Hello,

We build gas panels for semiconductor plants and need a union with a tube stub at each end, so that a section of line can be taken out and put back. We expect to use 50,000 a year. It should sit in the middle of the market: reliability comes first, but at this volume price still counts.

Both ends are orbitally welded to 316L tube, 6.35 mm outside with a 0.89 mm wall. The weld head needs 17 mm of straight, uncovered tube on each side. End to end we have 80 mm, and the union must fit inside a 25 mm circle. The passage must stay at least 3.8 mm wide.

The lines carry dry nitrogen, argon, hydrogen, silane and chlorine, or high vacuum. Design for 300 bar from -20 to 200 °C, to ASME B31.3; the top end is our bake-out, done with nitrogen or under vacuum. Helium leakage must stay below 1e-8 standard cm³/s. Wetted surfaces should be Ra 0.4 micrometres or better, and no oil or grease is allowed anywhere.

A joint is opened about 20 times in its life. A small part may be replaced each time, but nothing that is welded in. The tubes are fixed to the panel: they can be spread by 5 mm at most, and tightening must not twist them. Our fitters carry ordinary inch spanners up to 3/4 inch, and should need no more than 150 N with the hand 150 mm from the joint. They must be able to check a closed joint for leaks with helium from outside, even where one side is hard to reach.

Regards,
Panel engineering

The designer's answer:

**What the joint has to survive**

The tube wall sets the pressure limit. At 300 bar the hoop stress is 30 × (6.35 - 0.8 × 0.89) / (2 × 0.89) = 95 MPa. Welding anneals the stubs, so I use the allowable stress of annealed 316L: about 115 MPa cold and 108 MPa at 204 °C. The tube's nominal wall is therefore enough, and the stubs copy it. B31.3 counts the thinnest wall, though: at 204 °C it needs 30 × 6.35 / (2 × (108 + 0.4 × 30)) = 0.79 mm, a minimum still to be set for stubs and tube.

The harder demands are the helium limit, the 200 °C bake and the 5 mm of spread. Together they decide the kind of seal.

**Sealing without rubber and without pulling the tubes apart**

A rubber ring would be cheap and need little force. Helium diffuses through rubber, though, and 200 °C is at the edge of what even fluorocarbon grades stand. A ferrule fitting is all metal, but its tube sits about 15 mm deep in the body and must be drawn out that far. The smallest common knife-edge vacuum flange is 34 mm across, too large for the 25 mm circle, and has six bolts.

I choose two flat-faced glands with a flat metal ring between them. Each gland carries a rounded bead that dents the ring. The glands enter the ring by no more than the dent, so they need part only about 4 mm for gloved fingers to lift the ring out. The ring is the part replaced at each opening.

**Bead and gasket**

The gasket must be softer than the beads, so that it takes the damage. Copper is soft but unwelcome near silane and chlorine in a chip plant. A stainless ring needs more force. Annealed nickel alloy 200 suits the gases and dents readily under cold-drawn 316L of 450 MPa yield.

The bead has a 0.8 mm section radius on a 7.85 mm circle. At 300 bar the pressure parts the glands with π/4 × 7.85² × 30 = 1.45 kN. The bead stands 0.4 mm proud and sinks about 0.075 mm, so the flat faces never touch the gasket and all the force stays on the bead. Inside the bead a 45° cone runs tangentially down to the 4.57 mm bore.

The gasket is 11.94 × 5.59 × 0.71 mm. Its rim stands 0.27 mm beyond the 11.4 mm gland heads, which gives fingers an edge.

**Tightening without turning the glands**

Each gland has a 12.65 mm collar, and a loose nut pushes behind each collar. One spanner holds the male nut and the other turns the female nut.

The sizes follow from the collar outwards. A 12.9 mm bore in the female nut guides the short gland's collar with 0.125 mm to each side. The same diameter is the core of a 9/16-18 UNF thread, whose crests guide the long gland's collar, so one standard thread lets everything through. The male nut comes from 5/8 inch hexagon bar; 9/16 inch bar is no wider than the thread, so its flats could show in the crests. The female nut is 3/4 inch, the largest spanner the fitters carry, and leaves 2.38 mm of wall over the thread at the flats.

Using the same short gland on both sides would save a part number. But the male nut reaches 17.5 mm back from its collar and would cover 13.45 mm of that stub, leaving 5.6 mm for the weld head. Two long glands would work but bring the union to 87 mm. So the glands are 43.2 and 27.9 mm long, and both stubs stand wholly clear of the nuts.

**How tight is tight**

From finger tight the female nut turns 45°. At a pitch of 1.411 mm that is 0.176 mm of travel. I estimate 0.026 mm of it as elastic stretch, leaving 0.075 mm for each dent. The clamp force is estimated at 8 kN for about 18 N·m (18 / (0.16 × 0.01429 m) = 7.9 kN), over five times the pressure's push.

- Collar seats: 8,000 N / 43.2 mm² = 185 MPa, on bar of 450 MPa yield.
- Thread: 6.06 mm engaged behind the tip chamfer, or 4.3 turns. Shear is 8,000 / (π × 13.37 × 6.06 / 2) = 63 MPa.
- Male nut's neck, 11.8 mm over a 9.15 mm hole: it carries only the spanner's torque, 87 MPa in shear.

The thread's lead angle is 1.9°, so friction holds the setting. Stainless on stainless would gall without grease, so the female nut is silver plated inside. Silver also lowers the friction between its flange and the collar, which would otherwise drag the gland round.

**Finding a leak from outside**

Two 1.8 mm ports in opposite flats of the female nut open into the room round the gasket, so at least one side can usually be reached. They lie 7.3 mm from the nut's back, where the gasket's edge shows in the hole.

**Making 50,000 a year**

Glands and nuts are turned from cold-drawn bar. Wrought metal is dense; cast or sintered metal may leak and outgas through its pores. The glands come from 13 mm round bar in 316L, the low-carbon grade that welds cleanly. Bead and bore are cut in one grip so that they run true, then honed, electropolished and passivated. The stub's end stays square for the weld.

The nuts are 316 hexagon bar, so the flats need no milling. Each nut's seat and thread are cut in one grip. The male thread runs out into the neck, the female thread into the smooth bore. The gasket is pierced and blanked from bright annealed strip, with no burr allowed near the bead circle. I foresee no bought parts.

**Putting it together**

1. Wash and dry all pieces.
2. Put the short gland into the female nut, stub first, through the mouth.
3. Lay the gasket on its bead and bring up the long gland.
4. Slide the male nut over the long stub and screw the nuts finger tight.
5. On site, weld both stubs, mark the hexagons, turn 45° and test with helium.

The nuts must be on before welding; afterwards the collars keep them captive.

**Check against the brief**

- Tube ends 6.35 × 0.89 mm: met. Straight tube for the weld head: met, 18.8 mm past the corner radius.
- Length 80 mm: met, 71.7 mm. Circle 25 mm: met, 22.0 mm over the corners.
- Passage 3.8 mm: met, 4.3 mm with the glands fully offset.
- 300 bar, -20 to 200 °C: met for the stubs by B31.3 only while their wall is 0.79 mm or more; the nominal wall allows at least 335 bar at 204 °C. Nuts and gland heads still need the code's proof for unlisted components. Sealing over that range is to be tested.
- Helium leakage and high vacuum: to be tested.
- Gases: met by choice of material, all dry.
- Ra 0.4: to be measured; the finishing aims at 0.25.
- No oil or grease: none needed, as silver replaces it; the washed pieces are to be checked for residue.
- 20 openings: to be tested for thread and bead wear.
- Spread 5 mm: met, 4 mm.
- No twist in the tubes: to be tested. The flange rubs at a mean radius of 5.5 mm and the bead at 3.9 mm, so silver's friction must stay below 0.7 of the bead's.
- Spanners: met, 3/4 and 5/8 inch. Hand force: 18 / 0.15 = 120 N on the estimated torque, to be tested.
- Helium check from outside: met, with two opposite ports.
- Volume: suited to bar turning and blanking. Price: not costed.

Four weak spots stay open. There is no hard stop, so overtightening, or closing without a gasket, ruins the beads; a torque limit must be found by trial, and the fitter must look for the gasket through a port. The joint is stiff: if the nickel creeps by 0.005 mm in a bake, about a fifth of the clamp force goes, so the loss must be measured. A gasket lying fully to one side, with the gland to the other, leaves only 0.52 mm between the bead's crest and the hole; the leak test must include this position. A spoilt bead or thread means cutting a gland out of the line, which the brief rules out; the buyer must be asked whether damage may be an exception.

design.py (build123d, millimetres) builds the pieces and their assembly, and ends with product, the parts list, where each made piece names the folder of its shop programs. Its other words: bodies: what moves as one, the first standing still; joints: a tree, each at 0 in the pose drawn; after: joints that move first; holds_by: the pair that keeps a setting, or hand, or load; lifted: off the floor for this move; stops: copies that meet at the end of a range; order: each copy with the way it comes from, and how far; show: about six seconds of the product at work; comes_out: pulls right out; yearly: how many are made in a year; spec: the ratings, loads, sizes and flows of such a product.

FILE: design.py
from math import cos, radians, sin, sqrt, tan

from build123d import *


EDGE, ROOT_R = 0.2, 0.25  # edge break, radius in a shoulder
SEAT_EDGE = 0.3  # on the nuts' seats, clears the radius behind a gland's collar

# Thread 9/16-18 UNF, right hand
THREAD_D, PITCH = 14.29, 1.411
NUT_HOLE_D = 9.15  # in both nuts, clears the glands' shanks

# Glands: face seal 1/4 gland with weld end 6.35; lengths count from the bead's crest
LONG_L, SHORT_L = 43.2, 27.9
TUBE_D, BORE_D, STUB_L = 6.35, 4.57, 19.05
SHANK_D, SHANK_EDGE = 8.9, 0.4
HEAD_D, HEAD_L = 11.4, 4.8
COLLAR_D, COLLAR_W = 12.65, 1.5
BEAD_D, BEAD_H, BEAD_R = 7.85, 0.4, 0.8
THROAT_CONE = 45  # tangent to the bead, down to the bore
BEAD_OUTER = (BEAD_D / 2 + sqrt(BEAD_R**2 - (BEAD_R - BEAD_H) ** 2), BEAD_H)
BEAD_INNER = (BEAD_D / 2 - BEAD_R * sin(radians(THROAT_CONE)), BEAD_R * (1 - cos(radians(THROAT_CONE))))
THROAT_L = BEAD_INNER[1] + (BEAD_INNER[0] - BORE_D / 2) * tan(radians(THROAT_CONE))
COLLAR_AT = HEAD_L - COLLAR_W

# Gasket: face seal 1/4 gasket
GASKET_D, GASKET_HOLE_D, GASKET_T = 11.94, 5.59, 0.71
MAKE_UP = 45  # turn of the female nut past finger tight
STRETCH = 0.026  # elastic give of nuts and glands at 8 kN
BITE = (PITCH * MAKE_UP / 360 - STRETCH) / 2  # each bead sinks this far into the gasket

# Female nut: face seal 1/4 female nut; lengths count from its back
FEMALE_AF, FEMALE_L = 19.05, 20.6
BOSS_D, BOSS_L, BOSS_EDGE = 18.4, 2.9, 0.3
BOSS_CONE, MOUTH_CONE = (BOSS_D, 30), (16, 20)  # ends of the hexagon: face diameter, angle
PORT_D, PORT_MOUTH_D, PORT_AT = 1.8, 2.4, 7.3
FLANGE_T, CHAMBER_D = 3.1, 12.9
FEMALE_THREAD_L, MOUTH_D = 10, 14.7

# Male nut: face seal 1/4 male nut; lengths count from its tip
MALE_AF, MALE_L, MALE_HEX_L = 15.88, 17.5, 7
MALE_CONE = (15.6, 30)  # both ends of the hexagon
NECK_D, NECK_ROOT_R = 11.8, 0.5
MALE_THREAD_L, TIP_D = 7, 12.4
FLARE_D = 12.7  # lets the nut slide back over a bend in the tube
NECK_AT = MALE_THREAD_L + (THREAD_D - NECK_D) / 2
MALE_HEX_AT = MALE_L - MALE_HEX_L

# The closed union lies along y on a flat of the female nut, with the gasket's middle at y = 0
AXIS_Z = FEMALE_AF / 2
CREST_Y = GASKET_T / 2 - BITE
SEAT_Y = CREST_Y + HEAD_L
FEMALE_TURN, MALE_TURN = -60, -19  # where the flats stand once the joint is tight


def corners(across_flats):
    """A hexagon's size across its corners."""
    return across_flats / cos(radians(30))


def drop(cone, d):
    """How far a hexagon's end cone lies behind the end face at diameter d."""
    face_d, angle = cone
    return (d - face_d) / 2 * tan(radians(angle))


def rim(part, d, z):
    """The circular edge of diameter d at height z."""
    circles = part.edges().filter_by(GeomType.CIRCLE)
    return circles.filter_by(lambda e: abs(2 * e.radius - d) < 0.01 and abs(e.arc_center.Z - z) < 0.01)


def hexagon(across_flats, start, end, lower, upper):
    """A length of hexagon bar, each end turned to a cone: (diameter of the end face, angle from it)."""
    with BuildPart(mode=Mode.PRIVATE) as bar:
        with BuildSketch(Plane.XY.offset(start)):
            RegularPolygon(across_flats / 2, 6, major_radius=False)
        extrude(amount=end - start)
        with BuildSketch(Plane.XZ):
            d = corners(across_flats) + 1
            Polygon(
                (0, start), (lower[0] / 2, start), (d / 2, start + drop(lower, d)),
                (d / 2, end - drop(upper, d)), (upper[0] / 2, end), (0, end),
                align=None,
            )
        revolve(axis=Axis.Z, mode=Mode.INTERSECT)
    return bar.part


def gland(length):
    shoulder = length - STUB_L
    with BuildPart() as body:
        with BuildSketch(Plane.XZ):
            with BuildLine():
                ThreePointArc(BEAD_INNER, (BEAD_D / 2, 0), BEAD_OUTER)
                Polyline(
                    BEAD_OUTER,
                    (HEAD_D / 2, BEAD_H), (HEAD_D / 2, COLLAR_AT),
                    (COLLAR_D / 2, COLLAR_AT), (COLLAR_D / 2, HEAD_L),
                    (SHANK_D / 2, HEAD_L), (SHANK_D / 2, shoulder),
                    (TUBE_D / 2, shoulder), (TUBE_D / 2, length),  # the weld end stays square
                    (BORE_D / 2, length), (BORE_D / 2, THROAT_L),
                    BEAD_INNER,
                )
            make_face()
        revolve(axis=Axis.Z)
        for d, z in (HEAD_D, BEAD_H), (COLLAR_D, COLLAR_AT), (COLLAR_D, HEAD_L):
            chamfer(rim(body, d, z), EDGE)
        chamfer(rim(body, SHANK_D, shoulder), SHANK_EDGE)
        for d, z in (HEAD_D, COLLAR_AT), (SHANK_D, HEAD_L), (TUBE_D, shoulder):
            fillet(rim(body, d, z), ROOT_R)
    return body.part


def make_long_gland():
    return gland(LONG_L)


def make_short_gland():
    return gland(SHORT_L)


def make_gasket():
    # Flat as made; the dents that the beads leave are not drawn
    with BuildPart() as gasket:
        with BuildSketch():
            Circle(GASKET_D / 2)
            Circle(GASKET_HOLE_D / 2, mode=Mode.SUBTRACT)
        extrude(amount=GASKET_T / 2, both=True)
    return gasket.part


def make_female_nut():
    with BuildPart() as nut:
        with BuildSketch():
            Circle(BOSS_D / 2)
        extrude(amount=BOSS_L)
        add(hexagon(FEMALE_AF, BOSS_L, FEMALE_L, BOSS_CONE, MOUTH_CONE))
        with Locations((0, 0, FEMALE_L)):
            CounterSinkHole(THREAD_D / 2, MOUTH_D / 2, FEMALE_THREAD_L, 90)
            Hole(CHAMBER_D / 2, FEMALE_L - FLANGE_T)  # centres the short gland's collar and the gasket
            Hole(NUT_HOLE_D / 2)
        chamfer(rim(nut, BOSS_D, 0), BOSS_EDGE)
        chamfer(rim(nut, NUT_HOLE_D, 0), EDGE)
        chamfer(rim(nut, NUT_HOLE_D, FLANGE_T), SEAT_EDGE)
        fillet(rim(nut, CHAMBER_D, FLANGE_T), ROOT_R)
        with Locations(*[Plane((0, side * FEMALE_AF / 2, PORT_AT), z_dir=(0, side, 0)) for side in (1, -1)]):
            CounterSinkHole(PORT_D / 2, PORT_MOUTH_D / 2, FEMALE_AF / 2, 90)
    return nut.part


def make_male_nut():
    with BuildPart() as nut:
        with BuildSketch(Plane.XZ):
            Polygon(
                (0, 0), (THREAD_D / 2, 0), (THREAD_D / 2, MALE_THREAD_L),
                (NECK_D / 2, NECK_AT), (NECK_D / 2, MALE_HEX_AT), (0, MALE_HEX_AT),
                align=None,
            )
        revolve(axis=Axis.Z)
        add(hexagon(MALE_AF, MALE_HEX_AT, MALE_L, MALE_CONE, MALE_CONE))
        with Locations((0, 0, MALE_L)):
            CounterSinkHole(NUT_HOLE_D / 2, FLARE_D / 2, counter_sink_angle=90)
        chamfer(rim(nut, THREAD_D, 0), (THREAD_D - TIP_D) / 2)
        chamfer(rim(nut, NUT_HOLE_D, 0), SEAT_EDGE)
        fillet(rim(nut, NECK_D, MALE_HEX_AT), NECK_ROOT_R)
    return nut.part


if __name__ == "__main__":
    assembly = Compound(children=[
        Location((0, SEAT_Y, AXIS_Z), (-90, 0, MALE_TURN)) * make_male_nut(),  # Male nut-1
        Location((0, CREST_Y, AXIS_Z), (-90, 0, 0)) * make_long_gland(),  # Long gland-1
        Location((0, 0, AXIS_Z), (-90, 0, 0)) * make_gasket(),  # Gasket-1
        Location((0, -CREST_Y, AXIS_Z), (90, 0, 0)) * make_short_gland(),  # Short gland-1
        Location((0, -SEAT_Y - FLANGE_T, AXIS_Z), (-90, 0, FEMALE_TURN)) * make_female_nut(),  # Female nut-1
    ])

NUT_BACK = 12 * 360  # free of the thread after five turns, then back until the gasket lies open
NUT_OFF = 29 * 360  # off the end of the stub, as long as no tube is welded on
PARTED, GASKET_OUT = 4, 15  # the glands part, and the gasket is lifted out between them
GASKET_WAY = [0, -sin(radians(10)), cos(radians(10))]  # up, and away from the long gland's bead

product = {
    "name": "Face seal union 1/4 inch with tube stubs",
    "yearly": 50000,
    "pieces": {  # nuts and glands of cold-drawn bar, yield 450 MPa or more; the gasket of annealed strip
        "Male nut": {
            "folder": "male_nut", "material": "stainless steel 316", "finish": "stainless",
            "threads": [{"male": True, "d": THREAD_D, "pitch": PITCH, "from": [0, 0, 0], "to": [0, 0, MALE_THREAD_L]}],
        },
        "Female nut": {
            "folder": "female_nut", "material": "stainless steel 316", "finish": "stainless", "inside": "silver",
            "threads": [{"male": False, "d": THREAD_D, "pitch": PITCH, "from": [0, 0, FEMALE_L], "to": [0, 0, FEMALE_L - FEMALE_THREAD_L]}],
        },
        "Long gland": {"folder": "long_gland", "material": "stainless steel 316L", "finish": "polished stainless"},
        "Short gland": {"folder": "short_gland", "material": "stainless steel 316L", "finish": "polished stainless"},
        "Gasket": {"folder": "gasket", "material": "nickel alloy 200", "finish": "nickel"},
    },
    "bodies": {
        "male nut": ["Male nut-1"],  # held by the second spanner
        "female nut": ["Female nut-1"],
        "long gland": ["Long gland-1"],
        "short gland": ["Short gland-1"],
        "gasket": ["Gasket-1"],
    },
    "joints": [
        {"name": "nut", "type": "screw", "on": "male nut", "moves": "female nut",
         "at": [0, SEAT_Y, AXIS_Z], "axis": [0, -1, 0], "pitch": PITCH, "range": [0, NUT_OFF],
         "comes_out": True, "lifted": True, "holds_by": ["Female nut-1", "Male nut-1"]},
        # Hands or the welded tubes guide the open glands, and can part them by any distance
        {"name": "part", "type": "turn-slide", "on": "long gland", "moves": "short gland",
         "at": [0, -SEAT_Y, AXIS_Z], "axis": [0, -1, 0], "range": [0, PITCH * NUT_BACK / 360],
         "comes_out": True, "after": {"nut": NUT_BACK}},
        # Outside the nut the gasket has no guide: a gloved hand carries it along this line
        {"name": "gasket", "type": "slide", "on": "long gland", "moves": "gasket",
         "at": [0, 0, AXIS_Z], "axis": GASKET_WAY, "range": [0, GASKET_OUT],
         "comes_out": True, "after": {"nut": NUT_BACK, "part.slide": PARTED}},
        # The glands turn as soon as the nut is slack; only drawing this one out needs it off
        {"name": "swivel", "type": "turn-slide", "on": "male nut", "moves": "long gland",
         "at": [0, SEAT_Y, AXIS_Z], "axis": [0, -1, 0], "range": [0, LONG_L - HEAD_L],
         "comes_out": True, "after": {"nut": NUT_OFF}},
    ],
    "stops": [
        # No hard stop: the fitter stops at the make-up angle, with the gasket still yielding
        {"joint": "nut", "at": 0, "between": ["Female nut-1", "Short gland-1"]},
        {"joint": "part.slide", "at": 0, "between": ["Short gland-1", "Gasket-1"]},
        {"joint": "swivel.slide", "at": 0, "between": ["Long gland-1", "Male nut-1"]},
    ],
    "order": [
        {"put": ["Female nut-1"]},
        {"put": ["Short gland-1"], "from": [0, 1, 0], "travel": SHORT_L + FEMALE_L},
        {"put": ["Gasket-1"], "from": [0, 1, 0], "travel": FEMALE_L},
        {"put": ["Long gland-1"], "from": [0, 1, 0], "travel": FEMALE_L},
        {"put": ["Male nut-1"], "from": [0, 1, 0], "travel": LONG_L},  # screwed for the last five turns
    ],
    "show": [
        {"move": {"nut": NUT_BACK}, "seconds": 2},
        {"move": {"part.slide": PARTED}, "seconds": 0.4},
        {"move": {"gasket": GASKET_OUT}, "seconds": 0.5},
        {"move": {"gasket": 0}, "seconds": 0.5},
        {"move": {"part.slide": 0}, "seconds": 0.4},
        {"move": {"nut": MAKE_UP}, "seconds": 2},
        {"move": {"nut": 0}, "seconds": 0.7},
    ],
    "spec": {
        "size": [None, LONG_L + SHORT_L + 2 * CREST_Y, FEMALE_AF],
        "grams": 60,
        "mates": [
            ["Long gland-1", "weld end 6.35", [0, CREST_Y + LONG_L, AXIS_Z], [0, 1, 0]],
            ["Short gland-1", "weld end 6.35", [0, -CREST_Y - SHORT_L, AXIS_Z], [0, -1, 0]],
            ["Long gland-1", "face seal 1/4 gland", [0, CREST_Y, AXIS_Z], [0, -1, 0]],
            ["Short gland-1", "face seal 1/4 gland", [0, -CREST_Y, AXIS_Z], [0, 1, 0]],
            ["Male nut-1", "face seal 1/4 male nut"],
            ["Female nut-1", "face seal 1/4 female nut"],
            ["Gasket-1", "face seal 1/4 gasket"],
        ],
        "vacuum": ["Long gland-1", "Gasket-1", "Short gland-1"],
        "wetted": ["Long gland-1", "Gasket-1", "Short gland-1"],
        "meets": ["N2", "Ar", "H2", "SiH4", "Cl2"],  # all dry
        "mbar": 1e-9, "bar": 359, "bake_c": 200, "range_c": [-28, 316],
        "bar_up_to_c": {"149": 359, "204": 335, "260": 315, "316": 300},  # the stubs as welded, by ASME B31.3
        "loads": [{"in": "Long gland-1", "bar": 359}, {"in": "Short gland-1", "bar": 359}, {"joint": "nut", "newton_metres": 18}],
        "flows": [{"of": "nitrogen", "bar": 359, "in": [0, LONG_L - 1, AXIS_Z], "out": [0, 1 - SHORT_L, AXIS_Z], "bore": 4.5}],
    },
}
